Subject: Sampling head for our plate samplers

Our institute's instrument group builds its own samplers for mass spectrometry, about 40 a year with our partner labs. We need a stepper-driven positioning module: an upright stage that carries a sipper needle and three six-port, two-position rotary valves.

Our own table moves standard microplates (127.8 x 85.5 mm) under the needle, and every well must be reachable. We need 100 mm of stroke at 50 mm/s, depth repeatable to 0.1 mm, and 0.5 kg of payload. Piercing foil or catching a well can load the needle holder's tip with 50 N in any direction. Samples are precious, so allow at most 100 mm of tube from that tip to the first valve.

The valves switch buffers, methanol and acetonitrile at up to 30 bar and turn at 300 rpm. One of them must meter a fixed dose of 15 to 25 microlitres. Another feeds a small sorbent cartridge that we change by hand. Needle and tubing are 1/16 in, with 6-40 flat-bottom fittings. Drips must not get into the guides or the drive.

The module must fit in 530 x 380 x 380 mm and weigh no more than 12 kg. It bolts to our frame with six M5 screws, in two rows 73 mm apart at 100 mm pitch. Our cabinet has four two-phase stepper drivers of 2 A, encoder inputs, and 24 V at 200 W. The stop button cuts the 24 V, and the needle must not drop when it does.

We assemble and repair everything ourselves with hand tools, and a worn valve seal must be replaceable at the bench. Parts and assembly should stay near 6,000 euros per module. You are free to choose how it is made and by whom.

# The design

**What the needle asks of the stage**

1. **Load case.** I estimate the moving head at 6.8 kg, or 67 N. The payload adds 5 N, and a needle that sticks on withdrawal adds 50 N. That makes 122 N along the travel. A sideways catch puts 50 N on the holder's tip.

2. **The valves ride with the needle.** Valves fixed to the frame would need tube that follows 100 mm of stroke, which breaks the 100 mm tube limit. So all three sit on the moving head, round the sipper.

3. **A three-faced hub, tilted 35 degrees.** A valve unit is 182 mm long: motor and encoder 93.5, bracket 47.5, valve 41. Three units pointing straight outward would make the head about 400 mm wide. Tilted 35 degrees to the needle, they fit in 338 mm. The centre valve then aims into a window in the sipper guide. From the nozzle's tip to the floor of its lowest port is about 82 mm of tube.
   - If all three sat directly on the hub like the centre one, their 56.4 mm wide brackets would collide: at the front edges, 15.8 mm from the sipper axis, there is room for only 54.8 mm. The two side units therefore stand on 39 mm standoffs.
   - The bracket has two more holes, one of which lets the right unit stand turned 25 degrees.

4. **Room for the plate.** With the needle over a corner well of a 96-well plate, the plate's far edge is 113 mm away. The sipper axis is 178 mm from the screw axis, which leaves about 145 mm to the Z motor. The motor is at the lower end, so the brake and the panel connectors stay above the liquid.

**Moving 6.8 kg without dropping it**

5. **Ball screw, 12 mm with 5 mm lead.** A belt on a 20-tooth, 2 mm pulley needs 122 N x 6.4 mm = 0.78 N m and moves 0.2 mm per full step. Both are too much. The screw needs 122 x 5 / (2π x 0.9) = 0.11 N m and moves 0.025 mm per step. The motor's 0.5 N m running torque gives about 550 N. At 50 mm/s it turns at 600 rpm.

6. **Brake.** With the power off, the head turns the screw back with 72 N x 5 mm / 2π = 0.06 N m. A spring-applied 0.25 N m brake sits on the screw itself, so it holds even if the coupling slips.

7. **Guides.** Two 9 mm rails carry four long blocks, 118 mm apart along the stage. The pitching moment is 122 N x 178 mm = 22 N m, or 92 N per block. A sideways catch adds 50 N x 178 mm / (2 x 58 mm) = 77 N by rolling the carriage, and about 58 N by pushing and turning it sideways. All are small against this size's rating of about 2,500 N. A matched angular-contact pair fixes the screw at the motor end, and a 608 bearing floats at the other.

8. **Column.** Foot plate and upright are 19 mm aluminium plate. Even if the upright were as narrow as its 45 mm neck over all 131 mm up to the sipper axis, 50 N along the travel would bend it 0.02 mm. A 10 mm plate would bend seven times as far. In steel these two plates would add 2 kg and break the 12 kg limit.

9. **Keeping drips out.** The carriage reaches the table through two 11.5 mm slots beside a domed cover. Stainless bands 16.5 mm wide lie over the slots on magnetic tape and lift through the table. Their 80 mm arcs bend the 0.15 mm steel to about 180 MPa. The coupling housing has four 10 mm access holes, which would let drips onto the coupling, so EPDM plugs close them.

**Three valves within the price**

10. **Made, not bought.** Three bought valves with actuators would take most of the 6,000 euros. Ours has a PEEK rotor seal pressed on a lapped 316 stator. Disc springs give about 220 N, an estimate to be tested. Even 30 bar under the whole 7 mm land lifts with only 115 N. Three grooves join neighbouring ports, and a 60 degree step changes the pairs.

11. **One motor type for all four axes.** I estimate 0.45 N m to break a valve away and 0.27 N m to keep it turning. A NEMA 23 motor gives 0.89 N m peak and 0.5 N m running at 1:1. A smaller motor with a 5:1 gearbox would have to run at 1,500 rpm and would add play. Z could use a smaller motor, but one type keeps purchasing and spares simple.

12. **Homing.** A dog on the valve shaft meets a stop pin at both ends of 300 degrees. The controller homes there, so the coupling's angle on the shaft does not matter.

13. **Dose.** The bent loop holds 86 mm x 0.196 mm² = 17 microlitres. Two passages and one groove in the valve bring the dose to about 22.

14. **Sipper guide.** The window leaves two cheeks 1.55 mm thick. At 50 N sideways they see about 370 MPa: 320 from bending each cheek and 50 from the couple between them. That rules out 6061 (about 275 MPa yield) and calls for 7075 (about 500).

**Making 40 a year**

- Plates, blocks and brackets: milled 6061. There are no moulds or castings to pay off.
- Base and cover: 6063 extrusions, about 12 m of each a year. Their dies are the main tooling besides a few drill jigs, and one run lasts for years.
- Valve bodies, shafts, nuts and standoffs: turned. Both valve bearings share one bore.
- Sheet pieces: laser cut. Band caps and cable clamps: printed PA12, since their curves would be slow to mill.
- Bought: motors, encoders, couplings, screw, rails, brake, sensors, fittings, springs and seals.

**Cables**

- Each valve motor's cable runs through a clamp on the upright, over a free 320 mm arch, to a fixed clamp and an M12 connector. The radius stays at 50 mm or more.
- Seventeen poles suffice: eight for the windings, five for the encoder, four for its shield.
- The Z motor takes the host's cable directly.

**Assembly and service**

1. Screw down the left rail against its shoulder. Slide on the carriage with the right rail, and screw that one from below, so that it follows the carriage.
2. Fit the bearings, end blocks, brake, cover, table and bands.
3. Clamp the coupling to the screw, then add adapter and motor. The last clamp screw is reached through the housing, whose four access holes are then plugged.
4. Dowel and screw foot plate, upright and hub.
5. Build each valve at the bench, set its preload nut and screw it to its bracket. Mount the brackets on hub and standoffs, then add couplings and motors.
6. Fit loop, cartridge and cables.

A seal is changed by taking off the valve's tubes, three screws and the port cap. The screw nut is greased through a plugged hole in the cover.

**Check against the brief**

- Envelope: met, 475 x 338 x 344 mm.
- Mass: met by estimate, 10.3 kg.
- Stroke: met, 100 mm. Sensors trip 1.5 mm beyond it and bumpers touch at 3 mm.
- 50 mm/s and 300 rpm: to be tested for torque at 24 V.
- Payload 0.5 kg: met, with 122 N needed against 550 N.
- 50 N at the tip: met by calculation in the guide, the weakest piece, with 370 MPa against about 500. The ferrule's grip on the needle at 50 N is to be tested.
- Depth within 0.1 mm: to be tested.
- Every well reachable: met for the plate, 145 mm against 113. Your table's own reach is open, see below.
- Tube to the first valve: met, about 82 mm.
- 30 bar and the solvents: to be tested.
- Dose: met at nominal size, about 22 microlitres. To stay within 15 to 25, the loop's bore must be ordered between 0.38 and 0.54 mm.
- Needle, tubing, fittings and M5 pattern: met.
- Hand-changed cartridge: not shown. Its thin stem bends under a finger, and the barrel's knurl isn't in the model yet. Before release it needs that knurl and a rest that keeps the hand's force off the stem.
- Drips: not met. Bands, cover and plugs are fitted, but the Z motor's board and the encoder plug below it are open. Methanol and acetonitrile burn, and acetonitrile also attacks the encoder's polycarbonate. Before release and before any solvent runs, board and encoder need a common, solvent-proof hood, which the model doesn't have. Still to be worked out are its fixing, a sealed way in for your cable, which comes down to the board from above, and how the motor's 12 W get out without the hood trapping vapour. The closed drive is then to be tested.
- Drivers and supply: met at 24 V, with about 127 W of 200. Windings take 48 W, the brake 4 W, and full mechanical output about 75 W. The encoders also need 5 V, 0.3 A; please confirm that your encoder inputs supply it.
- No drop: met at rest, with a brake of four times the load. How far a moving head runs on before the brake closes is to be tested.
- Hand tools and bench seal change: met.
- 6,000 euros: not costed. Own valves, one motor type and little tooling serve it, but parts, dies and assembly must be priced before release.

**Trade-offs and open points**

- Two 0.6 mm passages and a groove hold about 5 microlitres from port to port.
- The Z motor reaches 38 mm below the nozzle at full stroke. Beside it, your table may stand out at most 32 mm past the plate. Does it stay within that? If it stands out further, the sipper axis must move outward.
- The motor adapter reaches 6 mm behind the mounting plane, so your mounting plate must end at the stage's end block. This stays open until you tell us whether your frame allows it; if not, the base needs a spacer plate.
- Oiling the rails means taking off the bands' far clamps.

design.py (build123d, millimetres) builds the pieces and their assembly, and ends with product, the parts list, where each made piece names the folder of its shop programs. Its other words: bodies: what moves as one, the first standing still; joins: how the copies of a body hold; joints: a tree, each at 0 in the pose drawn; stops: copies that meet at the end of a range; couples: gears, screws, belts and cables; cables: drawn only; order: each copy with the way it comes from, and how far; show: about six seconds of the product at work; stands: false if it is held, hung or bolted down; mounted: what a wall, door or bench holds; bends: pressed aside as the other moves; part_of: the larger machine; yearly: how many are made in a year; spec: the ratings, loads, sizes and flows of such a product; drives: what moves each axis; tools: tool points with their payload; unit: two parts of one bought reducer or screw; tolerances: datums, sizes and fits that matter, by piece. Part 1 of 3:

FILE: design.py
"""Sampling head: a ball-screw Z stage that carries a sipper guide and three stepper-driven six-port valves."""
from math import cos, radians, sin, tan
from typing import NamedTuple

from build123d import *


X, Y, Z = Vector(1, 0, 0), Vector(0, 1, 0), Vector(0, 0, 1)
SIDES = (-1, 1)
PITCH = {2: 0.4, 2.5: 0.45, 3: 0.5, 3.5: 25.4 / 40, 4: 0.7, 5: 0.8, 8: 1, 12: 1, 20: 1}  # 3.5 is 6-40 UNF; M8, M12 and M20 are fine threads
CLEAR = {2.5: 2.9, 3: 3.4, 4: 4.5, 5: 5.5}
LEAD_IN = 0.4  # chamfer of pilots and seats
PLAY = 0.04  # taken off a spigot
DRILL_POINT = 140


class Holes(NamedTuple):
    """Like holes: their mouths, the way in, and what finishes them (drill, flat, tap or ream)."""
    at: list
    way: Vector
    d: float
    depth: float
    kind: str = "drill"
    through: bool = False
    cbore: tuple = None
    csink: float = None
    floor: float = None  # depth of a tapped hole's flat floor

    @property
    def flat(self):
        return self.kind == "flat" or bool(self.floor)

    @property
    def drill_d(self):
        return self.d - {"tap": PITCH.get(self.d), "ream": 0.2}.get(self.kind, 0)

    @property
    def drill_depth(self):
        return self.floor or self.depth + (0 if self.through else {"tap": 3 * PITCH.get(self.d, 0), "ream": 1}.get(self.kind, 0))


def grid(a, b):
    return [(i * a, k * b) for i in SIDES for k in SIDES]


def ring(r, count, start=0):
    return [(r * cos(radians(start + 360 * k / count)), r * sin(radians(start + 360 * k / count))) for k in range(count)]


def both_halves(half):
    """A whole outline from its right half; a corner is (x, y) or (x, y, radius)."""
    return [*half, *[(-p[0], *p[1:]) for p in half[::-1]]]


# ---- Motor: NEMA 23 face at z = 0, shaft toward +z, leads and board on +x
MOTOR_W, MOTOR_L, MOTOR_R = 56.4, 76, 4
FLANGE_T, FRONT_BELL_L, REAR_BELL_L = 5, 9.5, 12.5
MOTOR_BOLTS = grid(47.14 / 2, 47.14 / 2)
PILOT_D, PILOT_H, SHAFT_D, SHAFT_L = 38.1, 1.6, 6.35, 21
RELIEF_AT = 18.6  # the corners are cut back to here for the screw heads
STACK_Z = (REAR_BELL_L - MOTOR_L, -FRONT_BELL_L)
STATOR_BORE, YOKE_D, POLE_W, ROTOR_D, ROTOR_TEETH = 30, 48, 5, 29.6, 50
TIE_SCREWS = grid(24.4, 14.5)
MOTOR_BEARING_Z = (-8, -73)
ENCODER_R, ENCODER_REACH, ENCODER_H, ENCODER_BASE_T = 15.5, 30, 17.5, 3
ENCODER_EARS = [(0, -23), (0, 23)]  # 46 mm bolt circle
ENCODER_SCREWS = [(23, -12), (23, 12)]
BOARD_L, BOARD_W, BOARD_T, BOARD_R, BOARD_Z, TAPE_T = 50, 32, 1.6, 1, -39, 1
SOCKETS = {"J1": (-19.5, 8, 4, 180), "J2": (-19.5, -7, 5, 180), "J3": (-3, 0, 10, 0)}  # JST PH: x, y, ways, heading
BOND_PAD = (-11.5, 13)
BOOT_X, BOOT_D, BOOT_Z, HOST_CABLE_D = 36, 8, (-28, -1), 5.5

# ---- Stage: y = 0 on the motor end block's outer face
AXIS_Z, BASE_Z, DECK_Z = 29, 6, 45
STAGE_W, END_T = 95, 11
STAGE_L = 300  # far end
HALF_W, FOOT_X, FOOT_Z, SLOT_Z = STAGE_W / 2, 43, 17, (25.5, 34.5)
BASE_Y = (END_T, STAGE_L - END_T)
FLOOR_Z, LEDGE_X, LEDGE_Z, WALL_X, LIP_X = 10, 22.5, 16.5, 40.5, 34
RAIL_X, RAIL_Z, RAIL_W, RAIL_H, RAIL_L = 29, 17, 9, 6.5, 275  # MGN9 rail
RAIL_HOLES_Y, RAIL_THREAD = [20 * k - 120 for k in range(13)], 4.5  # tapped from below
RAIL_ROOM = 0.5  # the left rail lies against its shoulder; the right one has this room, and follows the carriage
END_DOWELS = [(s * 26.5, 11) for s in SIDES]  # they set the screw's bearings to the rails
BLOCK_W, BLOCK_L, BLOCK_H, BLOCK_Y, BLOCK_BOLTS = 20, 39.9, 10, 59, grid(7.5, 8)  # MGN9H block
BLOCK_THREAD = 3  # depth of its M3 threads
MAGNET_W, MAGNET_T = 2, 0.8
COVER_X, COVER_Z, COVER_INSET = 22.5, 42.5, 1.5
DOME_X, DOME_Z, VAULT_X, VAULT_Z = 15.2, 50.5, 14.5, 48.5
BAND_X, BAND_W, BAND_T = 28.25, 16.5, 0.15
RAMP_Y, RAMP_R = (48, 68), 80  # the band rises through two arcs about these corners, which bend it to 180 MPa
CLAMP_SCREWS_X, CLAMP_Y, CLAMP_W, CLAMP_T = (17.5, 38), 5, 6.5, 1.5
CLAMP_X, CLAMP_PITCH = sum(CLAMP_SCREWS_X) / 2, CLAMP_SCREWS_X[1] - CLAMP_SCREWS_X[0]
CLAMP_L, CLAMP_R, CLAMP_EYE = CLAMP_PITCH + 4.8, 2, 2
UPPER_SCREWS, LOWER_SCREWS = [(s * 43, 40) for s in SIDES], [(s * 35.5, 13.5) for s in SIDES]
SEAT_X, HUMP_X, HUMP_Z = 24.5, 9, 45.5  # the cover's seat on the end blocks
BOSS_W, BOSS_H, BOSS_R, BOSS_Y, FIXED_Y = 34, 26, 3, 18.7, 5  # the fixed bearings stand 0.3 proud, more than their widths stray
SCREW_BEARING, SHOULDER_D, FLOAT_DEPTH = (8, 22, 7), 18, 8  # 708A and 608
RETAINER_T, RETAINER_BOLTS = 3, grid(12.5, 8.5)
HOUSING_W, HOUSING_L, HOUSING_Z, HOUSING_R, HOUSING_BORE, SPIGOT_H = 58, 52, 8, 1, 27, 2
HOUSING_BOLTS = [(x, AXIS_Z + z) for x, z in grid(22.5, 8.5)]
ACCESS_X, ACCESS_Y, ACCESS_D = 7.8, (-16.5, -39), 10
ADAPTER_T, ADAPTER_R, ADAPTER_BORE, PILOT_DEPTH = 6.5, 3, 23.5, 2
MOTOR_Y = -HOUSING_L - ADAPTER_T
SCREW_D, SCREW_LEAD = 12, 5
BELLOWS_Y, BELLOWS_L, BELLOWS_D = -46, 33, 22
TRAVEL, OVERTRAVEL, TRIP = (-75, 25), 3, 1.5
BUMPER_D, BUMPER_H, BUMPER_STEM = 6, 4.5, 4
ANCHOR_AT, ANCHOR_T = (20, -26, HOUSING_Z), 2  # under the housing: the tie of the Z motor's cable
BRAKE_D, BRAKE_L, BRAKE_BOLTS = 35, 20, ring(14.5, 3, 90)
STUB_D, STUB_FLATS, STUB_Y = 6, 5, (STAGE_L - 1, STAGE_L + 11)  # the flats drive the brake, and hold the screw against the lock nut's spanner
LIMIT_SOCKET, BRAKE_LEAD, BUSH_D = (-19, 13), (19, 13), 4
SHELF_T, SHELF_Z, SHELF_X, SHELF_WAIST, SHELF_ARCH, SHELF_R = 3, (33, 121), 37, (47, 58), (21, 51), 5
LANES, CONNECTOR_Z, CONNECTOR_HOLE, ELBOW = (-26, 0, 26), 68, 12.2, (8, 15)  # three cables side by side; an elbow's way out, and up

# ---- Carriage: y = 0 at its middle
CARRIAGE_Y = 175
SADDLE_L, PAD_X, PAD_Z = 163, (RAIL_X - BLOCK_W / 2, 39.5), (RAIL_Z + BLOCK_H, 32.3)
DATUM_Z = PAD_Z[0] - 1.5  # the guide blocks lie against two edges that reach down to here
FIN_X, FIN_Y, BRIDGE_Z, RIB_X, RIB_Z = (23.5, 33), 46, 41.5, 10, 44
KEEL_Y, KEEL_Z, TUNNEL_X, TUNNEL_Z, NOTCH_X, NOTCH_R, NECK_X, NECK_R = (38, 70), 16, 12, 36.5, 17.5, 6.5, 18.5, 3.2
NUT_D, NUT_L, NUT_FLANGE_T, NUT_BOLTS = 22, 27, 8, grid(12.5, 7.25)
GREASE_D, GREASE_Y = 6, CARRIAGE_Y + KEEL_Y[1] + NUT_FLANGE_T / 2 + TRAVEL[1]  # over the nut's nipple at the far end of travel
FLAG_W, FLAG_L, FLAG_T, FLAG_R, FLAG_Y, FLAG_SCREW_X = 37, 14, 0.8, 2, 50, 14
SENSOR_H = 4.7
SENSOR_Y = [CARRIAGE_Y + FLAG_Y + end + s * (FLAG_L / 2 + TRIP) - 8 for s, end in zip(SIDES, TRAVEL)]  # the screw, 8 from the sensing face
LEAD_D, LEAD_CLIP_T, LEAD_HOOK_L = 2, 0.6, 6  # clips keep the leads of sensor and brake on the base's floor, under the carriage
LEAD_Z = FLOOR_Z + LEAD_CLIP_T + LEAD_D / 2
SENSOR_RUN_X, SENSOR_RUN_Y = -8, (SENSOR_Y[0] + 45, SENSOR_Y[1] + 5)  # the near sensor's lead runs straight here
BRAKE_CLIP = (7, BASE_Y[1] - 9)
TABLE_L, TABLE_Z = 100, (45.6, 57)
CHANNEL_W, CHANNEL_Z, ARCH_STEPS = 17.5, 50, [(13, 51.2), (15.5, 47.3)]
CAP_X, CAP_W, CAP_L, CAP_EAR_L, CAP_NOSE_W, CAP_SCREW_X, CAP_SCREW_Z = 30, 35, 30, 24, 22.6, 14.3, 49.7
CAP_HOOD_L, CAP_NOSE_Z = 8, (54, 50.5)
PLATE_T = 19
FOOT_TOP, FRONT_Y, BACK_Y = TABLE_Z[1] + PLATE_T, -TABLE_L / 2, PLATE_T - TABLE_L / 2
UPRIGHT_Y = (FRONT_Y + BACK_Y) / 2
FOOT_BOLTS, FOOT_DOWELS = [(s * 42, y) for s in SIDES for y in (-18, 36)], [(-42, 10), (42, 0)]
UPRIGHT_BOLTS_X, UPRIGHT_DOWELS_X = (-36, -12, 12, 36), (-24, 24)
DOWEL_D, DOWEL_L, DOWEL_PRESS, DOWEL_SLIP = 4, 12, 3.98, 4.05  # each is pressed into one plate and slips into the next
GRIP_W, GRIP_H, GRIP_SCREWS = 12, 9, ring(LANES[2] / 2, 2)  # cable clamp
GRIP_ROOM = HOST_CABLE_D - 0.7  # height to which it squeezes the cables
MOVING_GRIP_Z, FIXED_GRIP_Z = 128, 112  # between these clamps 320 mm of each cable stand in an arch, of 50 mm radius or more over the whole travel

# ---- Hub: origin on the sipper axis, in its back face
SIPPER_Z, HUB_L, HUB_LAND, FACET_TILT = 207, 55, 4, 35
FACET_AT, LOBE_W, LOBE_ROOT_R = 42.5, 57, 8.5  # three lobes, each ending in a facet
NECK_W, SHOULDER_Z = 45, SIPPER_Z - 46
NECK_TOP = SIPPER_Z + 30
HUB_BOLTS, HUB_DOWELS = grid(13, 11), [(0, 20), (0, -24)]
POST_D, POST_L, POST_PITCH = 16, 39, 30
CENTRE_SEAT, SIDE_SEAT, SIDE_TWIST, SWING = 15, 12.5, 15, 25  # the right bracket is swung about its upper standoff

# ---- Valve unit: z = 0 on the motor face, the bracket's web toward -y
BRACKET_L, BRACKET_TOP, WEB_Y, WEB_T, MOTOR_WALL, VALVE_WALL, POST_Z = 47.5, 28, -33, 6, 5, 6, 16
JAW_D, JAW_HUB_L, SPIDER_T, JAW_Z, JAW_SCREW = 20, 10.5, 8, 8, (6.5, 2.5, 4)
VALVE_D, VALVE_L, COLLAR_T, VALVE_STATOR_T = 35, 41, 6, 6
VALVE_BODY_L = VALVE_L - VALVE_STATOR_T
VALVE_NECK_D, VALVE_BEARING, VALVE_BEARING_Z = 23, (6, 19, 6), (2.5, 12.5)  # 626 bearings
PRELOAD_D, PRELOAD_THREAD_Z, PRELOAD_HEX, PRELOAD_END, PRELOAD_BORE = 20, (-5.5, 0.5), 16, -9, 13  # the preload nut can go 1.3 either way
SPACER_L = VALVE_BEARING_Z[1] - VALVE_BEARING_Z[0] - VALVE_BEARING[2]
SPRING_Z, SPRING_L = VALVE_BEARING_Z[1] + VALVE_BEARING[2], 2.6  # four discs, 3.4 long when free, give about 220 N
SEAL_D, SEAL_T, GROOVE_W, GROOVE_DEPTH, LAP_H = 18.7, 5.5, 1, 0.5, 4
LAND_D, LAND_H = 7, 0.8  # the sealing land, pressed with about 8 MPa
LAP_Z = VALVE_BODY_L - LAP_H
SEAL_Z, HEAD_Z = LAP_Z - SEAL_T, SPRING_Z + SPRING_L
O_RING, GLAND_D, GLAND_Z = (16, 1.5), 16.4, (1.2, 3.3)  # round the rotor seal, squeezed 13% and fitted with PFPE grease: it keeps seepage from springs and bearings
WEEP_D, WEEP_ROOM_D, WEEP_ROOM_Z = 1.5, 19.6, LAP_Z - 1.1  # seepage leaves here, ahead of the O-ring
VALVE_SHAFT_D = VALVE_BEARING[0] - 0.02  # slides in its bearings, so that the springs reach the seal
VALVE_SHAFT_END, CENTRE_HOLE_D, HEAD_D, HEAD_FLATS, HEAD_R, DOG_R = -20, 2, 18.4, 12, 3, 1.6
VALVE_RANGE = (-120, 180)  # a dog on the shaft's head meets the stop pin at two port positions; the controller homes there, and works between 0 and 60
STOP_PIN_D, STOP_PIN_L, STOP_PIN_R, STOP_ANGLE = 3, 10, 7.4, 315
DOG_HALF = (360 + VALVE_RANGE[0] - VALVE_RANGE[1]) / 2
DOG_ANGLE = STOP_ANGLE + DOG_HALF - VALVE_RANGE[0]
DRIVE_PIN_D, DRIVE_PINS = 2.5, ring(4.4, 3, DOG_ANGLE + 60)  # three, like the grooves: every way that the seal fits is right
VALVE_BOLTS, STATOR_BOLTS = ring(14.5, 2, 90), ring(12.3, 3)
PORT_R, FITTING_D, FITTING_H, FITTING_GAP, TUBE_D, TUBE_BORE = 6.5, 4, 7, 0.7, 1.6, 0.5
PORTS = ring(PORT_R, 6, 30)
PORT_D, PORT_DEPTH = 3.5, 5  # 6-40 flat-bottom port for 1/16 in tubing
FERRULE, NEEDLE_FERRULE = (2.7, 1.6, 2, 40), (4.5, 1, 1.7, 60)  # across, foot, the height at which the hollow cone begins, and its angle
FERRULE_TIP, TUBE_WAY = 1.9, TUBE_D + 0.1
TUBE_Z = VALVE_L - PORT_DEPTH  # tubes and ferrules end on the port's floor
LOOP_PORTS, LOOP_D, LOOP_SLEEVE_L, LOOP_H, LOOP_REACH, LOOP_R = (3, 0), 0.8, 18, 21.5, 19, 3
PASSAGE_D, PASSAGE_SLANT = 0.6, 40
GROOVE_R = PORT_R - (TUBE_Z - LAP_Z) * tan(radians(PASSAGE_SLANT))
GROOVE_ENDS = ring(GROOVE_R, 6, 30)

# ---- Sipper: z = 0 on the hub's nose
SIPPER_NUT_D, SIPPER_NUT_Z, SIPPER_NUT_L, SIPPER_RECESS = 10, 96, 12, (8, 2)
KNURL_L, KNURL_TEETH, KNURL_ROWS, KNURL_DEPTH = 5, 20, 5, 0.2
GUIDE_D, GUIDE_L, GUIDE_SPIGOT, GUIDE_BORE = 9.5, SIPPER_NUT_Z - 0.6, (8, 14), 3  # the nut stays clear of the guide's shoulder
SIPPER_THREAD, SIPPER_RELIEF, GUIDE_END = 8, (6.6, 1.5), SIPPER_NUT_Z + 5.5
GUIDE_FLAT_Y, GUIDE_FLAT_Z = 2.2, (27, 37)  # lets the centre valve's port cap come 5.5 straight out
WINDOW_W, WINDOW_Z, WINDOW_R = 6.4, (39, 72), 2.2
NOZZLE_D, NOZZLE_L, NOZZLE_MOUTH, NOZZLE_FLANGE = 5.5, 5.8, 2.6, (6.8, 1.3)
NOZZLE_Z = GUIDE_END + NEEDLE_FERRULE[2]
BARREL_D, BARREL_L, INLET_H, TIP_D, TIP_L, TIP_BORE = 5.6, 29, 4.5, 3, 11, 1
INLET_DEPTH, TIP_THREAD, NOSE_D, NOSE_L = 9, 6, 2.2, 2.5  # the tip's nose seals on a flat floor
TIP_GRIP = TIP_THREAD + NOSE_L
BED_D, BED_Z, FRIT_T = 1.6, (INLET_DEPTH + 2, BARREL_L - TIP_GRIP), 1  # sorbent between two frits
STEM_L, STEM_BEND, STEM_R, STEM_ROLL = (15, INLET_DEPTH + 5), 16, 5, 25
PROBE_W, PROBE_H, PROBE_T, PROBE_R, PROBE_Z, PROBE_PIN_X = 13.5, 9, 5.5, 0.5, 15, 4.6


def facet(turn):
    """A facet's frame: origin amid its rear edge, y out of the facet, z toward the hub's nose."""
    return Rot(0, turn, 0) * Pos(0, -HUB_LAND, FACET_AT) * Rot(90 + FACET_TILT, 0, 0)


def point(place, x=0, y=0, z=0):
    return (place * Pos(x, y, z)).position


def heading(place, way):
    return point(place, *way) - place.position


FACET_TURNS = (0, -120, 120)  # centre, left, right
SEATS = [facet(0) * Pos(0, 0, CENTRE_SEAT), *[facet(120 * s) * Pos(0, 0, SIDE_SEAT) * Rot(0, s * SIDE_TWIST, 0) for s in SIDES]]

# ---- Outlines
BASE_OUTLINE = both_halves([
    (FOOT_X, BASE_Z, 2), (FOOT_X, FOOT_Z, 2), (HALF_W, FOOT_Z, 0.5), (HALF_W, SLOT_Z[0], 0.5), (FOOT_X, SLOT_Z[0], 1), (FOOT_X, SLOT_Z[1], 1),
    (HALF_W, SLOT_Z[1], 0.5), (HALF_W, DECK_Z, 1), (LIP_X + MAGNET_W, DECK_Z), (LIP_X + MAGNET_W, DECK_Z - MAGNET_T), (LIP_X, DECK_Z - MAGNET_T),
    (LIP_X, DECK_Z - 3, 0.5), (WALL_X - 1.5, DECK_Z - 3, 1), (WALL_X - 1.5, SLOT_Z[1] + 2, 1), (WALL_X, SLOT_Z[1] + 0.5, 1), (WALL_X, LEDGE_Z, 1),
    (RAIL_X + RAIL_W / 2, LEDGE_Z), (RAIL_X + RAIL_W / 2, RAIL_Z), (RAIL_X - RAIL_W / 2, RAIL_Z), (RAIL_X - RAIL_W / 2, RAIL_Z + 1),
    (LEDGE_X, RAIL_Z + 1, 0.5), (LEDGE_X, FLOOR_Z, 2)])
END_OUTLINE = both_halves([
    (FOOT_X, BASE_Z, 2), (FOOT_X, FOOT_Z, 2.2), (HALF_W, FOOT_Z, 0.5), (HALF_W, SLOT_Z[0], 0.5), (FOOT_X, SLOT_Z[0], 2.2), (FOOT_X, SLOT_Z[1], 2.2),
    (HALF_W, SLOT_Z[1], 0.5), (HALF_W, DECK_Z, 1), (DOME_X + 0.3, DECK_Z, 2.2), (7.6, DOME_Z, 24)])
COVER_SEAT = both_halves([(SEAT_X, DOME_Z + 4), (SEAT_X, COVER_Z, 1.7), (VAULT_X - 1, COVER_Z, 1.7), (HUMP_X, HUMP_Z, 3)])
SADDLE_BACK = both_halves([(FIN_X[1], -FIN_Y), (FIN_X[1], FIN_Y), (NECK_X, FIN_Y, NECK_R), (NECK_X, KEEL_Y[1])])
SADDLE_NOTCH = both_halves([(NOTCH_X, -SADDLE_L / 2 - 10), (NOTCH_X, -FIN_Y, NOTCH_R)])
SADDLE_TUNNEL = both_halves([(TUNNEL_X, -FIN_Y - 10), (TUNNEL_X, KEEL_Y[0], NOTCH_R)])
UPRIGHT_OUTLINE = both_halves([(HALF_W, FOOT_TOP), (HALF_W, SHOULDER_Z - HALF_W + NECK_W / 2, 1), (NECK_W / 2, SHOULDER_Z, 8.5), (NECK_W / 2, NECK_TOP, 5)])
LOBE = [(LOBE_W / 2, LOBE_W / 2 * tan(radians(30)), LOBE_ROOT_R), (LOBE_W / 2, FACET_AT), (-LOBE_W / 2, FACET_AT)]
HUB_OUTLINE = [(*tuple(Vector(*c[:2]).rotate(Axis.Z, a))[:2], *c[2:]) for a in (0, 120, 240) for c in LOBE]
BRACKET_OUTLINE = both_halves([(MOTOR_W / 2, WEB_Y), (MOTOR_W / 2, BRACKET_TOP, MOTOR_R)])
SHELF_OUTLINE = both_halves([(*SHELF_ARCH, 2 * SHELF_R), (SHELF_ARCH[0], SHELF_Z[0], 2), (HALF_W, SHELF_Z[0], 2), (HALF_W, SHELF_WAIST[0], SHELF_R), (SHELF_X, SHELF_WAIST[1], SHELF_R), (SHELF_X, SHELF_Z[1], SHELF_R)])


def ramps(top, low, end, middle=0):
    """The band's way along the stage, from end to end over a carriage at middle."""
    return [(end[0], low), (middle - RAMP_Y[1], low, RAMP_R), (middle - RAMP_Y[0], top, RAMP_R), (middle + RAMP_Y[0], top, RAMP_R), (middle + RAMP_Y[1], low, RAMP_R), (end[1], low)]


def dog_flank(side):
    """From outside to its root; it lies along the stop pin when the two meet."""
    return [tuple(Vector(r, -side * STOP_PIN_D / 2).rotate(Axis.Z, DOG_ANGLE + side * DOG_HALF))[:2] for r in (HEAD_D / 2 + 3, HEAD_FLATS / 2)]


HEAD_OUTLINE = [dog_flank(1)[0], (*dog_flank(1)[1], DOG_R), *[(*c, HEAD_R) for c in ring(HEAD_FLATS / 2 / cos(radians(30)), 6, DOG_ANGLE)[1:]], (*dog_flank(-1)[1], DOG_R), dog_flank(-1)[0]]


def clamp_holes(y):
    return [Holes([(s * x, y, z) for s in SIDES], -Z, 2.5, 7, "tap") for x, z in zip(CLAMP_SCREWS_X, (COVER_Z, DECK_Z))]


def port_hole(at, way, depth):
    return Holes(at, way, PORT_D, depth - 1, "tap", floor=depth)


def radial_hole(d, z, kind):
    """Through the valve body's wall, at the stop pin's angle."""
    x, y = ring(VALVE_D / 2, 1, STOP_ANGLE)[0]
    return Holes([(x, y, z)], -Vector(x, y).normalized(), d, (VALVE_D - VALVE_BEARING[1]) / 2 + 0.5, kind, True)


def passage(mouth, port):
    run = Vector(*port, TUBE_Z) - Vector(*mouth, LAP_Z)
    return Holes([tuple(Vector(*mouth, LAP_Z) - run.normalized() / 2)], run.normalized(), PASSAGE_D, run.length + 1, through=True)


# ---- Holes, piece by piece
BASE_HOLES = [
    Holes([(s * RAIL_X, STAGE_L / 2 + y, BASE_Z) for s in SIDES for y in RAIL_HOLES_Y[::s]], Z, CLEAR[3], RAIL_Z - BASE_Z, through=True, cbore=(6, 4.5)),
    Holes([(s * 36.5, STAGE_L / 2 + y, BASE_Z) for s in SIDES for y in (-100, 0, 100)], Z, 5, LEDGE_Z - BASE_Z, "tap", True),  # to the host
    Holes([(0, y, BASE_Z) for y in SENSOR_Y], Z, 3, FLOOR_Z - BASE_Z, "tap", True),
    *[Holes([(x, y, z) for x, z in UPPER_SCREWS + LOWER_SCREWS], Y * -s, 4, 9, "tap") for s, y in zip(SIDES, BASE_Y)],
    *[Holes([(x, y, z) for x, z in END_DOWELS], Y * -s, DOWEL_SLIP, DOWEL_L / 2 + 1, "ream") for s, y in zip(SIDES, BASE_Y)]]
COVER_HOLES = [
    Holes([(s * CLAMP_SCREWS_X[0], y, DECK_Z) for y in (CLAMP_Y, STAGE_L - CLAMP_Y) for s in SIDES], -Z, CLEAR[2.5], DECK_Z - COVER_Z, through=True),
    Holes([(0, GREASE_Y, DOME_Z)], -Z, GREASE_D, DOME_Z - VAULT_Z + 1, through=True)]
END_CBORE, M4_CBORE, M5_CBORE = (7.4, 3), (7.5, 4.2), (9, 8)
MOTOR_END_HOLES = [
    Holes([(x, 0, z) for x, z in UPPER_SCREWS + LOWER_SCREWS], Y, CLEAR[4], END_T, through=True, cbore=END_CBORE),
    Holes([(x, END_T, z) for x, z in HOUSING_BOLTS], -Y, CLEAR[4], END_T, through=True, cbore=M4_CBORE),
    Holes([(x, BOSS_Y, AXIS_Z + z) for x, z in RETAINER_BOLTS], -Y, 3, 7, "tap"),
    Holes([(s * (RAIL_X + 1), END_T, AXIS_Z) for s in SIDES], -Y, BUMPER_STEM, 6),
    Holes([(x, END_T, z) for x, z in END_DOWELS], -Y, DOWEL_PRESS, DOWEL_L / 2, "ream"), *clamp_holes(CLAMP_Y)]
IDLE_END_HOLES = [
    Holes([(x, STAGE_L, z) for x, z in LOWER_SCREWS], -Y, CLEAR[4], END_T, through=True, cbore=END_CBORE),
    Holes([(x, STAGE_L, z) for x, z in UPPER_SCREWS], -Y, CLEAR[4], END_T, through=True),
    Holes([(LIMIT_SOCKET[0], BASE_Y[1], LIMIT_SOCKET[1])], Y, 8, END_T, "tap", True),
    Holes([(s * (RAIL_X + 1), BASE_Y[1], AXIS_Z) for s in SIDES], Y, BUMPER_STEM, 6),
    Holes([(x, BASE_Y[1], z) for x, z in END_DOWELS], Y, DOWEL_PRESS, DOWEL_L / 2, "ream"),
    Holes([(x, STAGE_L, AXIS_Z - y) for x, y in BRAKE_BOLTS], -Y, 3, 6.5, "tap"),
    Holes([(BRAKE_LEAD[0], STAGE_L, BRAKE_LEAD[1])], -Y, BUSH_D, END_T, through=True), *clamp_holes(STAGE_L - CLAMP_Y)]
SHELF_HOLES = [
    Holes([(x, STAGE_L, z) for x, z in UPPER_SCREWS], Y, CLEAR[4], SHELF_T, through=True),
    Holes([(x, STAGE_L, CONNECTOR_Z) for x in LANES], Y, CONNECTOR_HOLE, SHELF_T, through=True),  # M12 panel connectors
    Holes([(x, STAGE_L, FIXED_GRIP_Z) for x, _ in GRIP_SCREWS], Y, 4, SHELF_T, "tap", True)]
HOUSING_HOLES = [
    Holes([(s * ACCESS_X, y, DECK_Z) for y in ACCESS_Y for s in SIDES], -Z, ACCESS_D, 13, "flat"),
    *[Holes([(x, y, z) for x, z in HOUSING_BOLTS], way, 4, 10.5, "tap") for y, way in ((0, -Y), (-HOUSING_L, Y))],
    Holes([ANCHOR_AT], Z, 3, 7, "tap")]
ADAPTER_HOLES = [
    Holes([(x, MOTOR_Y, z) for x, z in HOUSING_BOLTS], Y, CLEAR[4], ADAPTER_T, through=True, cbore=M4_CBORE),
    Holes([(x, MOTOR_Y, AXIS_Z + z) for x, z in MOTOR_BOLTS], Y, 4, ADAPTER_T, "tap", True)]
SADDLE_HOLES = [
    Holes([(x + u, y + v, PAD_Z[1]) for x, y in grid(RAIL_X, BLOCK_Y) for u, v in BLOCK_BOLTS], -Z, CLEAR[3], PAD_Z[1] - PAD_Z[0], through=True),
    Holes([(s * BAND_X, y, TABLE_Z[0]) for s in SIDES for y in (-32, 0, 32)], -Z, 4, 9, "tap"),
    Holes([(s * FLAG_SCREW_X, FLAG_Y, KEEL_Z) for s in SIDES], Z, 3, 6, "tap"),
    Holes([(x, KEEL_Y[1], AXIS_Z + z) for x, z in NUT_BOLTS], -Y, 3, 9, "tap"),
    Holes([(0, KEEL_Y[1], AXIS_Z)], -Y, SCREW_D + 2, KEEL_Y[1] - KEEL_Y[0] + 1, through=True)]
TABLE_HOLES = [
    Holes([(x, y, CHANNEL_Z) for x, y, _ in SADDLE_HOLES[1].at], -Z, CLEAR[4], CHANNEL_Z - TABLE_Z[0], through=True, csink=9.2),
    Holes([(x, y, TABLE_Z[1]) for x, y in FOOT_BOLTS], -Z, 5, TABLE_Z[1] - TABLE_Z[0], "tap", True),
    Holes([(x, y, TABLE_Z[1]) for x, y in FOOT_DOWELS], -Z, DOWEL_PRESS, DOWEL_L / 2, "ream"),
    *[Holes([(a + b, s * TABLE_L / 2, CAP_SCREW_Z) for a, b in grid(CAP_X, CAP_SCREW_X)], Y * -s, 3, 7, "tap") for s in SIDES]]
FOOT_HOLES = [
    Holes([(x, y, FOOT_TOP) for x, y in FOOT_BOLTS], -Z, CLEAR[5], PLATE_T, through=True, cbore=M5_CBORE),
    Holes([(x, UPRIGHT_Y, TABLE_Z[1]) for x in UPRIGHT_BOLTS_X], Z, CLEAR[5], PLATE_T, through=True, cbore=M5_CBORE),
    Holes([(x, y, TABLE_Z[1]) for x, y in FOOT_DOWELS], Z, DOWEL_SLIP, DOWEL_L / 2 + 1, "ream"),
    Holes([(x, UPRIGHT_Y, FOOT_TOP) for x in UPRIGHT_DOWELS_X], -Z, DOWEL_PRESS, DOWEL_L / 2, "ream")]
UPRIGHT_HOLES = [
    Holes([(x, BACK_Y, SIPPER_Z + z) for x, z in HUB_BOLTS], -Y, CLEAR[5], PLATE_T, through=True, cbore=M5_CBORE),
    Holes([(x, FRONT_Y, SIPPER_Z + z) for x, z in HUB_DOWELS], Y, DOWEL_PRESS, DOWEL_L / 2, "ream"),
    Holes([(x, UPRIGHT_Y, FOOT_TOP) for x in UPRIGHT_BOLTS_X], Z, 5, 10, "tap"),
    Holes([(x, UPRIGHT_Y, FOOT_TOP) for x in UPRIGHT_DOWELS_X], Z, DOWEL_SLIP, DOWEL_L / 2 + 1, "ream"),
    Holes([(0, BACK_Y, SIPPER_Z)], -Y, 8.5, PLATE_T, through=True),  # the way to the sipper guide's screw
    Holes([(x, BACK_Y, MOVING_GRIP_Z) for x, _ in GRIP_SCREWS], -Y, 4, 8.5, "tap")]
DRAW_SCREW_Y = -28  # seat of the screw that draws the sipper guide home
HUB_HOLES = [
    *[Holes([tuple(point(seat, s * POST_PITCH / 2)) for s in SIDES], heading(seat, -Y), 5, 10, "tap") for seat in SEATS],
    Holes([(x, 0, z) for x, z in HUB_BOLTS], -Y, 5, 10, "tap"),
    Holes([(x, 0, z) for x, z in HUB_DOWELS], -Y, DOWEL_SLIP, DOWEL_L / 2 + 1, "ream"),
    Holes([(0, -HUB_L, 0)], Y, GUIDE_SPIGOT[0], GUIDE_SPIGOT[1] + 1, "ream"),
    Holes([(0, 0, 0)], -Y, CLEAR[4], HUB_L - GUIDE_SPIGOT[1] - 2, through=True, cbore=(8, -DRAW_SCREW_Y))]
WEB_HOLES = [*[(s * POST_PITCH / 2, POST_Z) for s in SIDES], *[(s * POST_PITCH * (cos(radians(SWING)) - 0.5), POST_Z + POST_PITCH * sin(radians(SWING))) for s in SIDES]]
BRACKET_HOLES = [
    Holes([(x, WEB_Y, z) for x, z in WEB_HOLES], Y, CLEAR[5], WEB_T, through=True),
    Holes([(x, y, 0) for x, y in MOTOR_BOLTS], Z, 4, MOTOR_WALL, "tap", True),
    Holes([(x, y, BRACKET_L) for x, y in VALVE_BOLTS], -Z, CLEAR[3], VALVE_WALL, through=True)]
COLLAR_HOLES = [Holes([(x, y, COLLAR_T) for x, y in VALVE_BOLTS], -Z, CLEAR[3], COLLAR_T, through=True)]
STOP_PIN_Z = (HEAD_Z + SEAL_Z) / 2
VALVE_BODY_HOLES = [
    Holes([(x, y, COLLAR_T) for x, y in VALVE_BOLTS], Z, 3, 6, "tap"), Holes([(x, y, VALVE_BODY_L) for x, y in STATOR_BOLTS], -Z, 3, 6, "tap"),
    Holes([(0, 0, -VALVE_WALL)], Z, PRELOAD_D, VALVE_WALL + VALVE_BEARING_Z[0] - 0.5, "tap", True),
    radial_hole(STOP_PIN_D - 0.02, STOP_PIN_Z, "ream"), radial_hole(WEEP_D, WEEP_ROOM_Z + WEEP_D / 2 + 0.1, "drill")]
VALVE_STATOR_HOLES = [
    Holes([(x, y, VALVE_L) for x, y in STATOR_BOLTS], -Z, CLEAR[3], VALVE_STATOR_T, through=True, csink=6.9),
    port_hole([(x, y, VALVE_L) for x, y in PORTS], -Z, PORT_DEPTH), *map(passage, GROOVE_ENDS, PORTS)]
VALVE_SHAFT_HOLES = [Holes([(x, y, SEAL_Z) for x, y in DRIVE_PINS], -Z, DRIVE_PIN_D - 0.02, SEAL_Z - HEAD_Z, "ream", True)]
SEAL_HOLES = [Holes([(x, y, 0) for x, y in DRIVE_PINS], Z, DRIVE_PIN_D + 0.1, 2.2, "flat")]
GUIDE_HOLES = [Holes([(0, 0, -GUIDE_SPIGOT[1])], Z, 4, 8, "tap"), Holes([(0, 0, GUIDE_END)], -Z, GUIDE_BORE, GUIDE_END - WINDOW_Z[1] + 1, through=True)]
SIPPER_NUT_FLOOR = NOZZLE_Z + NOZZLE_FLANGE[1] - SIPPER_NUT_Z
SIPPER_NUT_HOLES = [Holes([(0, 0, 0)], Z, SIPPER_THREAD, SIPPER_NUT_FLOOR - 1.5, "tap", floor=SIPPER_NUT_FLOOR)]
BARREL_HOLES = [
    Holes([(0, 0, BARREL_L)], -Z, TIP_D, TIP_THREAD + 0.5, "tap", floor=TIP_GRIP), Holes([(0, 0, BARREL_L)], -Z, BED_D, BARREL_L - BED_Z[0], "flat"),
    port_hole([(0, 0, 0)], Z, INLET_DEPTH), Holes([(0, 0, 0)], Z, TIP_BORE, BED_Z[0], through=True)]
PROBE_HOLES = [
    Holes([(0, 0, PROBE_T)], -Z, BARREL_D - 0.05, PROBE_T, "ream", True),
    Holes([(s * PROBE_PIN_X, 0, PROBE_T) for s in SIDES], -Z, 1.05, PROBE_T, through=True),
    *[Holes([(s * PROBE_PIN_X, -s * PROBE_H / 2, PROBE_T / 2)], Y * s, 2, 5.5, "tap") for s in SIDES]]


# ---- Features that many pieces share; each works on the part being built
def outline(corners):
    """A sketch from corners, rounded where they have a radius."""
    with BuildSketch(mode=Mode.PRIVATE) as sketch:
        Polygon(*[c[:2] for c in corners], align=None)
        for x, y, r in [c for c in corners if len(c) > 2]:
            fillet(sketch.vertices().sort_by_distance((x, y, 0))[0], r)
    return sketch.sketch


def along_y(sketch, y0, y1, mode=Mode.ADD):
    extrude(Plane.XZ.offset(-y0) * sketch, y1 - y0, dir=Y, mode=mode)


def along_z(sketch, z0, z1, mode=Mode.ADD):
    extrude(Plane.XY.offset(z0) * sketch, z1 - z0, dir=Z, mode=mode)


def across_x(sketch, width, mode=Mode.ADD, x=0):
    extrude(Plane.YZ.offset(x - width / 2) * sketch, width, dir=X, mode=mode)


def block(xs, ys, zs, mode=Mode.ADD):
    """A box between limits."""
    spans = [sorted(s) if isinstance(s, (tuple, list)) else (-s, s) for s in (xs, ys, zs)]
    with Locations(tuple(sum(s) / 2 for s in spans)):
        Box(*[b - a for a, b in spans], mode=mode)


def round_z(d, z0, z1, at=((0, 0),), mode=Mode.ADD):
    with Locations(*[(x, y, (z0 + z1) / 2) for x, y in at]):
        Cylinder(d / 2, abs(z1 - z0), mode=mode)


def round_y(d, y0, y1, at=((0, AXIS_Z),), mode=Mode.ADD):
    with Locations(*[(x, (y0 + y1) / 2, z) for x, z in at]):
        Cylinder(d / 2, abs(y1 - y0), rotation=(90, 0, 0), mode=mode)


def turned(profile, mode=Mode.ADD):
    """Revolves (diameter, z) corners about z."""
    revolve(Plane.XZ * outline([(d / 2, z) for d, z in profile]), Axis.Z, mode=mode)


def lead_in(part, d, centre, size=LEAD_IN):
    """Chamfers the round edge of that diameter and centre."""
    chamfer([e for e in part.edges().filter_by(GeomType.CIRCLE) if abs(2 * e.radius - d) < 0.01 and (e.arc_center - Vector(centre)).length < 0.01], size)


def drill(sets):
    for h in sets:
        mouth = [(h.cbore[0], 0), h.cbore, (h.d, h.cbore[1])] if h.cbore else [(h.csink, 0), (h.d, (h.csink - h.d) / 2)] if h.csink else [(h.d, 0)]
        pilot = [(h.drill_d, h.depth), (h.drill_d, h.drill_depth)] if h.drill_depth > h.depth else []
        tip = 0 if h.through or h.flat else h.drill_d / 2 / tan(radians(DRILL_POINT / 2))
        with BuildPart(mode=Mode.PRIVATE) as hole:
            turned([(0, 0), *mouth, (h.d, h.depth), *pilot, (0, h.drill_depth + tip)])
        with Locations(*[Plane(p, z_dir=h.way).location for p in h.at]):
            add(hole.part, mode=Mode.SUBTRACT)


def rounded(w, h, r, x=0, y=0):
    return [(x + a * w / 2, y + b * h / 2, r) for a, b in ((1, -1), (1, 1), (-1, 1), (-1, -1))]


CUT = Mode.SUBTRACT
BOSS_OUTLINE = rounded(BOSS_W, BOSS_H, BOSS_R, 0, AXIS_Z)
HOUSING_OUTLINE = rounded(HOUSING_W, DECK_Z - HOUSING_Z, HOUSING_R, 0, (DECK_Z + HOUSING_Z) / 2)
ADAPTER_OUTLINE = rounded(HOUSING_W, HOUSING_W, ADAPTER_R, 0, AXIS_Z)
TABLE_OUTLINE = rounded(STAGE_W, TABLE_L, 0.5)
WINDOW_OUTLINE = rounded(WINDOW_W, WINDOW_Z[1] - WINDOW_Z[0], WINDOW_R, 0, sum(WINDOW_Z) / 2)
PROBE_OUTLINE = rounded(PROBE_W, PROBE_H, PROBE_R)


# ---- Made pieces: stage
def make_base():
    with BuildPart() as p:
        along_y(outline(BASE_OUTLINE), *BASE_Y)
        block((RAIL_X - RAIL_W / 2 - RAIL_ROOM, RAIL_X), BASE_Y, (RAIL_Z, RAIL_Z + 1), CUT)
        drill(BASE_HOLES)
    return p.part


def cover_section():
    wing = [(DOME_X, DECK_Z), (COVER_X - MAGNET_W, DECK_Z), (COVER_X - MAGNET_W, DECK_Z - MAGNET_T), (COVER_X, DECK_Z - MAGNET_T), (COVER_X, COVER_Z), (VAULT_X, COVER_Z)]
    with BuildSketch(mode=Mode.PRIVATE) as section:
        with BuildLine():
            for s in SIDES:
                Polyline(*[(s * x, z) for x, z in wing])
            ThreePointArc((-DOME_X, DECK_Z), (0, DOME_Z), (DOME_X, DECK_Z))
            ThreePointArc((-VAULT_X, COVER_Z), (0, VAULT_Z), (VAULT_X, COVER_Z))
        make_face()
    return section.sketch


def make_centre_cover():
    with BuildPart() as p:
        along_y(cover_section(), COVER_INSET, STAGE_L - COVER_INSET)
        drill(COVER_HOLES)
    return p.part


SEAT_LIP = COVER_INSET - 0.3  # the end blocks' lip that hides the cover's sawn end


def make_motor_end_block():
    with BuildPart() as p:
        along_y(outline(END_OUTLINE), 0, END_T)
        along_y(outline(COVER_SEAT), SEAT_LIP, END_T, CUT)
        along_y(outline(BOSS_OUTLINE), END_T, BOSS_Y)
        round_y(HOUSING_BORE - PLAY, -SPIGOT_H, 0)
        round_y(SCREW_BEARING[1], FIXED_Y, BOSS_Y, mode=CUT)
        round_y(SHOULDER_D, -SPIGOT_H, FIXED_Y, mode=CUT)
        lead_in(p, SCREW_BEARING[1], (0, BOSS_Y, AXIS_Z))
        lead_in(p, HOUSING_BORE - PLAY, (0, -SPIGOT_H, AXIS_Z))
        drill(MOTOR_END_HOLES)
    return p.part


def make_idle_end_block():
    with BuildPart() as p:
        along_y(outline(END_OUTLINE), BASE_Y[1], STAGE_L)
        along_y(outline(COVER_SEAT), BASE_Y[1], STAGE_L - SEAT_LIP, CUT)
        round_y(SCREW_BEARING[1], BASE_Y[1], BASE_Y[1] + FLOAT_DEPTH, mode=CUT)
        round_y(SHOULDER_D, BASE_Y[1], STAGE_L, mode=CUT)
        lead_in(p, SCREW_BEARING[1], (0, BASE_Y[1], AXIS_Z))
        drill(IDLE_END_HOLES)
    return p.part


def make_bearing_retainer():
    with BuildPart() as p:
        with BuildSketch():
            RectangleRounded(BOSS_W, BOSS_H, BOSS_R)
            Circle(SHOULDER_D / 2, mode=CUT)
            with Locations(*RETAINER_BOLTS):
                Circle(CLEAR[3] / 2, mode=CUT)
        extrude(amount=RETAINER_T)
    return p.part


def make_coupling_housing():
    with BuildPart() as p:
        along_y(outline(HOUSING_OUTLINE), -HOUSING_L, 0)
        round_y(HOUSING_BORE, -HOUSING_L, 0, mode=CUT)
        for y in (-HOUSING_L, 0):
            lead_in(p, HOUSING_BORE, (0, y, AXIS_Z))
        drill(HOUSING_HOLES)
    return p.part


def make_motor_adapter():
    with BuildPart() as p:
        along_y(outline(ADAPTER_OUTLINE), MOTOR_Y, -HOUSING_L)
        round_y(HOUSING_BORE - PLAY, -HOUSING_L, SPIGOT_H - HOUSING_L)
        round_y(PILOT_D, MOTOR_Y, MOTOR_Y + PILOT_DEPTH, mode=CUT)  # NEMA 23 pilot
        round_y(ADAPTER_BORE, MOTOR_Y, SPIGOT_H - HOUSING_L, mode=CUT)
        lead_in(p, PILOT_D, (0, MOTOR_Y, AXIS_Z))
        lead_in(p, HOUSING_BORE - PLAY, (0, SPIGOT_H - HOUSING_L, AXIS_Z))
        drill(ADAPTER_HOLES)
    return p.part


def make_band_clamp():
    with BuildPart() as p:
        with BuildSketch():
            RectangleRounded(CLAMP_L, CLAMP_W, CLAMP_R)
            Circle(CLAMP_EYE / 2, mode=CUT)
            with GridLocations(CLAMP_PITCH, 0, 2, 1):
                Circle(CLEAR[2.5] / 2 - 0.1, mode=CUT)
        extrude(amount=CLAMP_T)
    return p.part


def make_connector_shelf():
    """Stands astride the brake; its sockets face away from the stage."""
    with BuildPart() as p:
        along_y(outline(SHELF_OUTLINE), STAGE_L, STAGE_L + SHELF_T)
        drill(SHELF_HOLES)
    return p.part


# ---- Made pieces: carriage
def make_saddle():
    with BuildPart() as p:
        block(PAD_X[1], SADDLE_L / 2, PAD_Z)
        along_z(outline(SADDLE_BACK), PAD_Z[1], BRIDGE_Z)
        for s in SIDES:
            block([s * x for x in FIN_X], FIN_Y, (BRIDGE_Z, TABLE_Z[0]))
        block(RIB_X, (-FIN_Y, KEEL_Y[1]), (BRIDGE_Z, RIB_Z))
        block(PAD_X[0], KEEL_Y, (KEEL_Z, PAD_Z[0]))
        block(PAD_X[0], (-SADDLE_L / 2, KEEL_Y[0]), (DATUM_Z, PAD_Z[0]))
        along_z(outline(SADDLE_NOTCH), DATUM_Z, PAD_Z[1], CUT)
        block(PAD_X[0], (KEEL_Y[1], SADDLE_L / 2), PAD_Z, CUT)
        along_z(outline(SADDLE_TUNNEL), DATUM_Z, TUNNEL_Z, CUT)
        round_y(NUT_D, KEEL_Y[1] - NUT_L - 1, KEEL_Y[1], mode=CUT)
        lead_in(p, NUT_D, (0, KEEL_Y[1], AXIS_Z))
        drill(SADDLE_HOLES)
    return p.part


def make_limit_flag():
    with BuildPart() as p:
        with BuildSketch():
            RectangleRounded(FLAG_W, FLAG_L, FLAG_R)
            with GridLocations(2 * FLAG_SCREW_X, 0, 2, 1):
                Circle(CLEAR[3] / 2, mode=CUT)
        extrude(amount=FLAG_T)
    return p.part


def make_table():
    with BuildPart() as p:
        along_z(outline(TABLE_OUTLINE), *TABLE_Z)
        for x, z in ARCH_STEPS:
            block(x, TABLE_L / 2, (TABLE_Z[0], z), CUT)
        for s in SIDES:  # the channel's floor falls away at both ends, as the band does
            across_x(outline([*ramps(CHANNEL_Z, DECK_Z, (-TABLE_L, TABLE_L)), (TABLE_L, TABLE_Z[1]), (-TABLE_L, TABLE_Z[1])]), CHANNEL_W, CUT, s * BAND_X)
        drill(TABLE_HOLES)
    return p.part


def make_band_cap():
    """Leads the seal band down from the table onto the deck, under a roof of the band's own curve; its hood begins at y = 0."""
    low, ear, hood, room = TABLE_Z[0], 52.6, TABLE_Z[1] - 0.5, 0.8
    roof = ramps(CHANNEL_Z + room, DECK_Z + room, (-TABLE_L, 2 * TABLE_L), TABLE_L / 2)
    with BuildPart() as p:
        along_y(outline(both_halves([(CAP_W / 2 - 2.7, low), (CAP_W / 2, low + 2), (CAP_W / 2, ear, 1.5)])), -CAP_EAR_L, 0)
        along_y(outline(both_halves([(CAP_W / 2, low + 2), (CAP_W / 2, hood, 1.5)])), -CAP_HOOD_L, 0)
        block(CAP_NOSE_W / 2, (-CAP_EAR_L, -CAP_HOOD_L), (low, ear), CUT)
        across_x(outline([(0, low), (0, CAP_NOSE_Z[0]), (-CAP_EAR_L + 6, CAP_NOSE_Z[0], 12), (-CAP_L, CAP_NOSE_Z[1], 3), (-CAP_L, low)]), CAP_NOSE_W)
        across_x(outline([*roof, (roof[-1][0], DECK_Z), (roof[0][0], DECK_Z)]), CAP_NOSE_W - 2, CUT)
        round_y(CLEAR[3], -CAP_EAR_L, 0, [(s * CAP_SCREW_X, CAP_SCREW_Z) for s in SIDES], CUT)
    return p.part


def make_foot_plate():
    with BuildPart() as p:
        along_z(outline(TABLE_OUTLINE), TABLE_Z[1], FOOT_TOP)
        drill(FOOT_HOLES)
    return p.part


def make_upright():
    with BuildPart() as p:
        along_y(outline(UPRIGHT_OUTLINE), FRONT_Y, BACK_Y)
        drill(UPRIGHT_HOLES)
    return p.part


def make_hub():
    with BuildPart() as p:
        along_y(outline(HUB_OUTLINE), -HUB_L, 0)
        for turn in FACET_TURNS:
            split(bisect_by=Plane(facet(turn).position, z_dir=heading(facet(turn), Y)), keep=Keep.BOTTOM)
        drill(HUB_HOLES)
    return p.part

def make_cable_clamp():
    """Three grooves with flared mouths."""
    groove, end = HOST_CABLE_D + 0.3, GRIP_W / 2
    centre = GRIP_ROOM - groove / 2
    with BuildPart(mode=Mode.PRIVATE) as way:
        turned(about_bore([(groove + 2, -end), (groove, 2.5 - end), (groove, end - 2.5), (groove + 2, end)]))
    with BuildPart() as p:
        along_z(outline(rounded(2 * LANES[2] + 16, GRIP_W, 2)), 0, GRIP_H)
        with Locations(*[Pos(x, 0, centre) * Rot(90, 0, 0) for x in LANES]):
            add(way.part, mode=CUT)
        for x in LANES:
            block((x - groove / 2 - 0.1, x + groove / 2 + 0.1), end, (0, centre), CUT)
        round_z(CLEAR[4], 0, GRIP_H, GRIP_SCREWS, CUT)
    return p.part


POST_HOLES = [Holes([(0, 0, 0)], Z, 5, 11, "tap"), Holes([(0, 0, POST_L)], -Z, 5, 11, "tap")]


def make_standoff():
    with BuildPart() as p:
        round_z(POST_D, 0, POST_L)
        chamfer(p.edges().filter_by(GeomType.CIRCLE), LEAD_IN)
        drill(POST_HOLES)
    return p.part


def make_bracket():
    with BuildPart() as p:
        along_z(outline(BRACKET_OUTLINE), 0, BRACKET_L)
        block(MOTOR_W / 2, (WEB_Y + WEB_T, BRACKET_TOP), (MOTOR_WALL, BRACKET_L - VALVE_WALL), CUT)
        round_z(PILOT_D, 0, MOTOR_WALL, mode=CUT)  # NEMA 23 pilot
        round_z(VALVE_NECK_D, BRACKET_L - VALVE_WALL, BRACKET_L, mode=CUT)
        lead_in(p, VALVE_NECK_D, (0, 0, BRACKET_L))
        lead_in(p, PILOT_D, (0, 0, 0))
        drill(BRACKET_HOLES)
    return p.part


# ---- Made pieces: valve, z = 0 on the bracket's outer face; profiles are (diameter, z)
def bevelled(d, z0, z1, first=LEAD_IN, last=LEAD_IN):
    """A round length, chamfered at the ends that are given a size."""
    return [*([(d - 2 * first, z0)] if first else []), (d, z0 + first), (d, z1 - last), *([(d - 2 * last, z1)] if last else [])]


def ferrule_cone(ferrule, d):
    """The corner at which a ferrule's cone has narrowed to d."""
    return d, ferrule[1] + (ferrule[0] - d) / 2 / tan(radians(ferrule[3] / 2))


def hollow_cone(ferrule, z):
    """From the tube's way to the mouth, at z, of the cone that drives a ferrule inward."""
    across, foot, seat, angle = ferrule
    return [(TUBE_WAY, z + ferrule_cone(ferrule, TUBE_WAY)[1] - seat), (across - 2 * (seat - foot) * tan(radians(angle / 2)), z)]


COLLAR_PROFILE = bevelled(VALVE_D, 0, COLLAR_T)
COLLAR_BORE = VALVE_NECK_D + 0.2
VALVE_BODY_PROFILE = [*bevelled(VALVE_NECK_D - PLAY, -VALVE_WALL, COLLAR_T, last=0), *bevelled(VALVE_D, COLLAR_T, VALVE_BODY_L, last=0.2)]
VALVE_BODY_BORE = [(WEEP_ROOM_D + 0.6, VALVE_BODY_L), (WEEP_ROOM_D, VALVE_BODY_L - 0.3), (WEEP_ROOM_D, WEEP_ROOM_Z), (VALVE_BEARING[1], WEEP_ROOM_Z - 0.9), (VALVE_BEARING[1], -VALVE_WALL)]
PRELOAD_NOSE_D = VALVE_BEARING[1] - 0.6
PRELOAD_PROFILE = [*bevelled(PRELOAD_NOSE_D, PRELOAD_END, PRELOAD_THREAD_Z[0], last=0), *bevelled(PRELOAD_D, *PRELOAD_THREAD_Z, 0.8, 0.8)[1:-1], *bevelled(PRELOAD_NOSE_D, PRELOAD_THREAD_Z[1], VALVE_BEARING_Z[0], 0, 0.3)]
SPACER_PROFILE, SPACER_BORE = bevelled(VALVE_BEARING[1] - 0.15, 0, SPACER_L, 0.3, 0.3), 15.5
SLEEVE_PROFILE, SLEEVE_BORE = bevelled(9, 0, SPACER_L, 0.3, 0.3), 6.1
VALVE_SHAFT_PROFILE = [*bevelled(VALVE_SHAFT_D, VALVE_SHAFT_END, HEAD_Z, last=0), *bevelled(HEAD_D, HEAD_Z, SEAL_Z, 0.2, 0.2)]
SEAL_PROFILE = [*bevelled(SEAL_D, 0, SEAL_T - LAND_H, 0.3, 0.3), (LAND_D, SEAL_T - LAND_H), (LAND_D, SEAL_T)]
VALVE_STATOR_PROFILE = [*bevelled(WEEP_ROOM_D - PLAY, LAP_Z, VALVE_BODY_L, 0.3, 0), *bevelled(VALVE_D, VALVE_BODY_L, VALVE_L, 0.2, 0.8)]
GUIDE_PROFILE = [*bevelled(GUIDE_SPIGOT[0] - PLAY, -GUIDE_SPIGOT[1], 0, last=0), *bevelled(GUIDE_D, 0, GUIDE_L, 0, 0.2), *bevelled(SIPPER_THREAD, GUIDE_L, GUIDE_END, 0, 0.7)]
SIPPER_NUT_PROFILE = bevelled(SIPPER_NUT_D, 0, SIPPER_NUT_L, 0.2, 0.3)
SIPPER_NUT_BORE = NOZZLE_D + 0.1
NOZZLE_PROFILE = [*bevelled(NOZZLE_FLANGE[0], 0, NOZZLE_FLANGE[1], 0.3, 0), *bevelled(NOZZLE_D, NOZZLE_FLANGE[1], NOZZLE_L, 0, 0.8)]
NOZZLE_BORE = [(NOZZLE_MOUTH, NOZZLE_L), (TUBE_WAY, NOZZLE_L - (NOZZLE_MOUTH - TUBE_WAY) / 2), *hollow_cone(NEEDLE_FERRULE, 0)]
BARREL_PROFILE = bevelled(BARREL_D, 0, BARREL_L, 0.2, 0.2)
TIP_PROFILE = [(NOSE_D, -TIP_GRIP), (NOSE_D, -TIP_THREAD), (TIP_D, LEAD_IN - TIP_THREAD), (TIP_D, TIP_L - 2), (TIP_D - 1, TIP_L)]


def about_bore(profile, d=0):
    return [(d, profile[0][1]), *profile, (d, profile[-1][1])]


def make_valve_collar():
    with BuildPart() as p:
        turned(about_bore(COLLAR_PROFILE, COLLAR_BORE))
        drill(COLLAR_HOLES)
    return p.part


def make_valve_body():
    with BuildPart() as p:
        turned(VALVE_BODY_PROFILE + VALVE_BODY_BORE)
        drill(VALVE_BODY_HOLES)
    return p.part


def make_preload_nut():
    """Run up to first touch and then 0.8 of a turn on, under thread lock: that sets the seal's 220 N whatever the lengths ahead of it are, and later takes up wear."""
    with BuildPart() as p:
        turned(about_bore(PRELOAD_PROFILE, PRELOAD_BORE))
        with BuildSketch(Plane.XY.offset(PRELOAD_END)):
            Circle(PRELOAD_D / 2)
            RegularPolygon(PRELOAD_HEX / 2, 6, major_radius=False, mode=CUT)
        extrude(amount=PRELOAD_THREAD_Z[0] - PRELOAD_END, mode=CUT)
    return p.part


def make_bearing_spacer():
    with BuildPart() as p:
        turned(about_bore(SPACER_PROFILE, SPACER_BORE))
    return p.part


def make_shaft_sleeve():
    with BuildPart() as p:
        turned(about_bore(SLEEVE_PROFILE, SLEEVE_BORE))
    return p.part


def make_valve_shaft():
    with BuildPart() as p:
        turned(about_bore(VALVE_SHAFT_PROFILE))
        with BuildSketch(Plane.XY.offset(HEAD_Z)):  # all of the head's rim but the dog
            Circle(HEAD_D / 2 + 1)
            add(outline(HEAD_OUTLINE), mode=CUT)
        extrude(amount=SEAL_Z - HEAD_Z, mode=CUT)
        turned([(0, VALVE_SHAFT_END), (CENTRE_HOLE_D, VALVE_SHAFT_END), (0, VALVE_SHAFT_END + CENTRE_HOLE_D * cos(radians(30)))], CUT)
        drill(VALVE_SHAFT_HOLES)
    return p.part


def make_rotor_seal():
    """Three grooves join neighbouring ports; a 60 degree step changes the pairs."""
    with BuildPart() as p:
        turned(about_bore(SEAL_PROFILE))
        turned(about_bore([(SEAL_D, z) for z in GLAND_Z], GLAND_D), CUT)
        with BuildSketch(Plane.XY.offset(SEAL_T)):
            with BuildLine(mode=Mode.PRIVATE):
                path = CenterArc((0, 0), GROOVE_R, 30, 60)
            with PolarLocations(0, 3):
                SlotArc(path, GROOVE_W)
        extrude(amount=-GROOVE_DEPTH, mode=CUT)
        drill(SEAL_HOLES)
    return p.part


def make_valve_port_cap():
    with BuildPart() as p:
        turned(about_bore(VALVE_STATOR_PROFILE))
        drill(VALVE_STATOR_HOLES)
    return p.part


# ---- Made pieces: sipper and cartridge
def make_sipper_guide():
    """The host's 1/16 in needle enters by the window, whose cheeks bear 50 N sideways at the tip."""
    with BuildPart() as p:
        turned(about_bore(GUIDE_PROFILE))
        turned(about_bore([(GUIDE_D, GUIDE_L), (GUIDE_D, GUIDE_L + SIPPER_RELIEF[1])], SIPPER_RELIEF[0]), CUT)
        drill(GUIDE_HOLES)
        along_y(outline(WINDOW_OUTLINE), -GUIDE_D, GUIDE_D, CUT)
        block(GUIDE_D, (GUIDE_FLAT_Y, GUIDE_D), GUIDE_FLAT_Z, CUT)
    return p.part


def make_sipper_nut():
    """A cap nut: it draws the nozzle's cone over the ferrule, which closes on the needle at any depth."""
    r, row = SIPPER_NUT_D / 2, KNURL_L / (KNURL_ROWS + 1.5)
    wide = 0.9 * r * sin(radians(180 / KNURL_TEETH))
    with BuildPart(mode=Mode.PRIVATE) as diamond:
        extrude(Plane.YZ.offset(r - KNURL_DEPTH) * outline([(wide, 0), (0, 0.9 * row), (-wide, 0), (0, -0.9 * row)]), 1, dir=X)
    with BuildPart() as p:
        turned(about_bore(SIPPER_NUT_PROFILE, SIPPER_NUT_BORE))
        drill(SIPPER_NUT_HOLES)
        round_z(SIPPER_RECESS[0], SIPPER_NUT_L - SIPPER_RECESS[1], SIPPER_NUT_L, mode=CUT)
        for k in range(KNURL_ROWS):
            with Locations((0, 0, (k + 1.3) * row)), PolarLocations(0, KNURL_TEETH, k * 180 / KNURL_TEETH):
                add(diamond.part, mode=CUT)
    return p.part


def make_sipper_nozzle():
    with BuildPart() as p:
        turned(NOZZLE_PROFILE + NOZZLE_BORE)
    return p.part


STEM_END = Pos(STEM_R, 0, STEM_L[0]) * Rot(0, STEM_BEND, 0) * Pos(-STEM_R, 0, 0)  # where the stem's bend ends
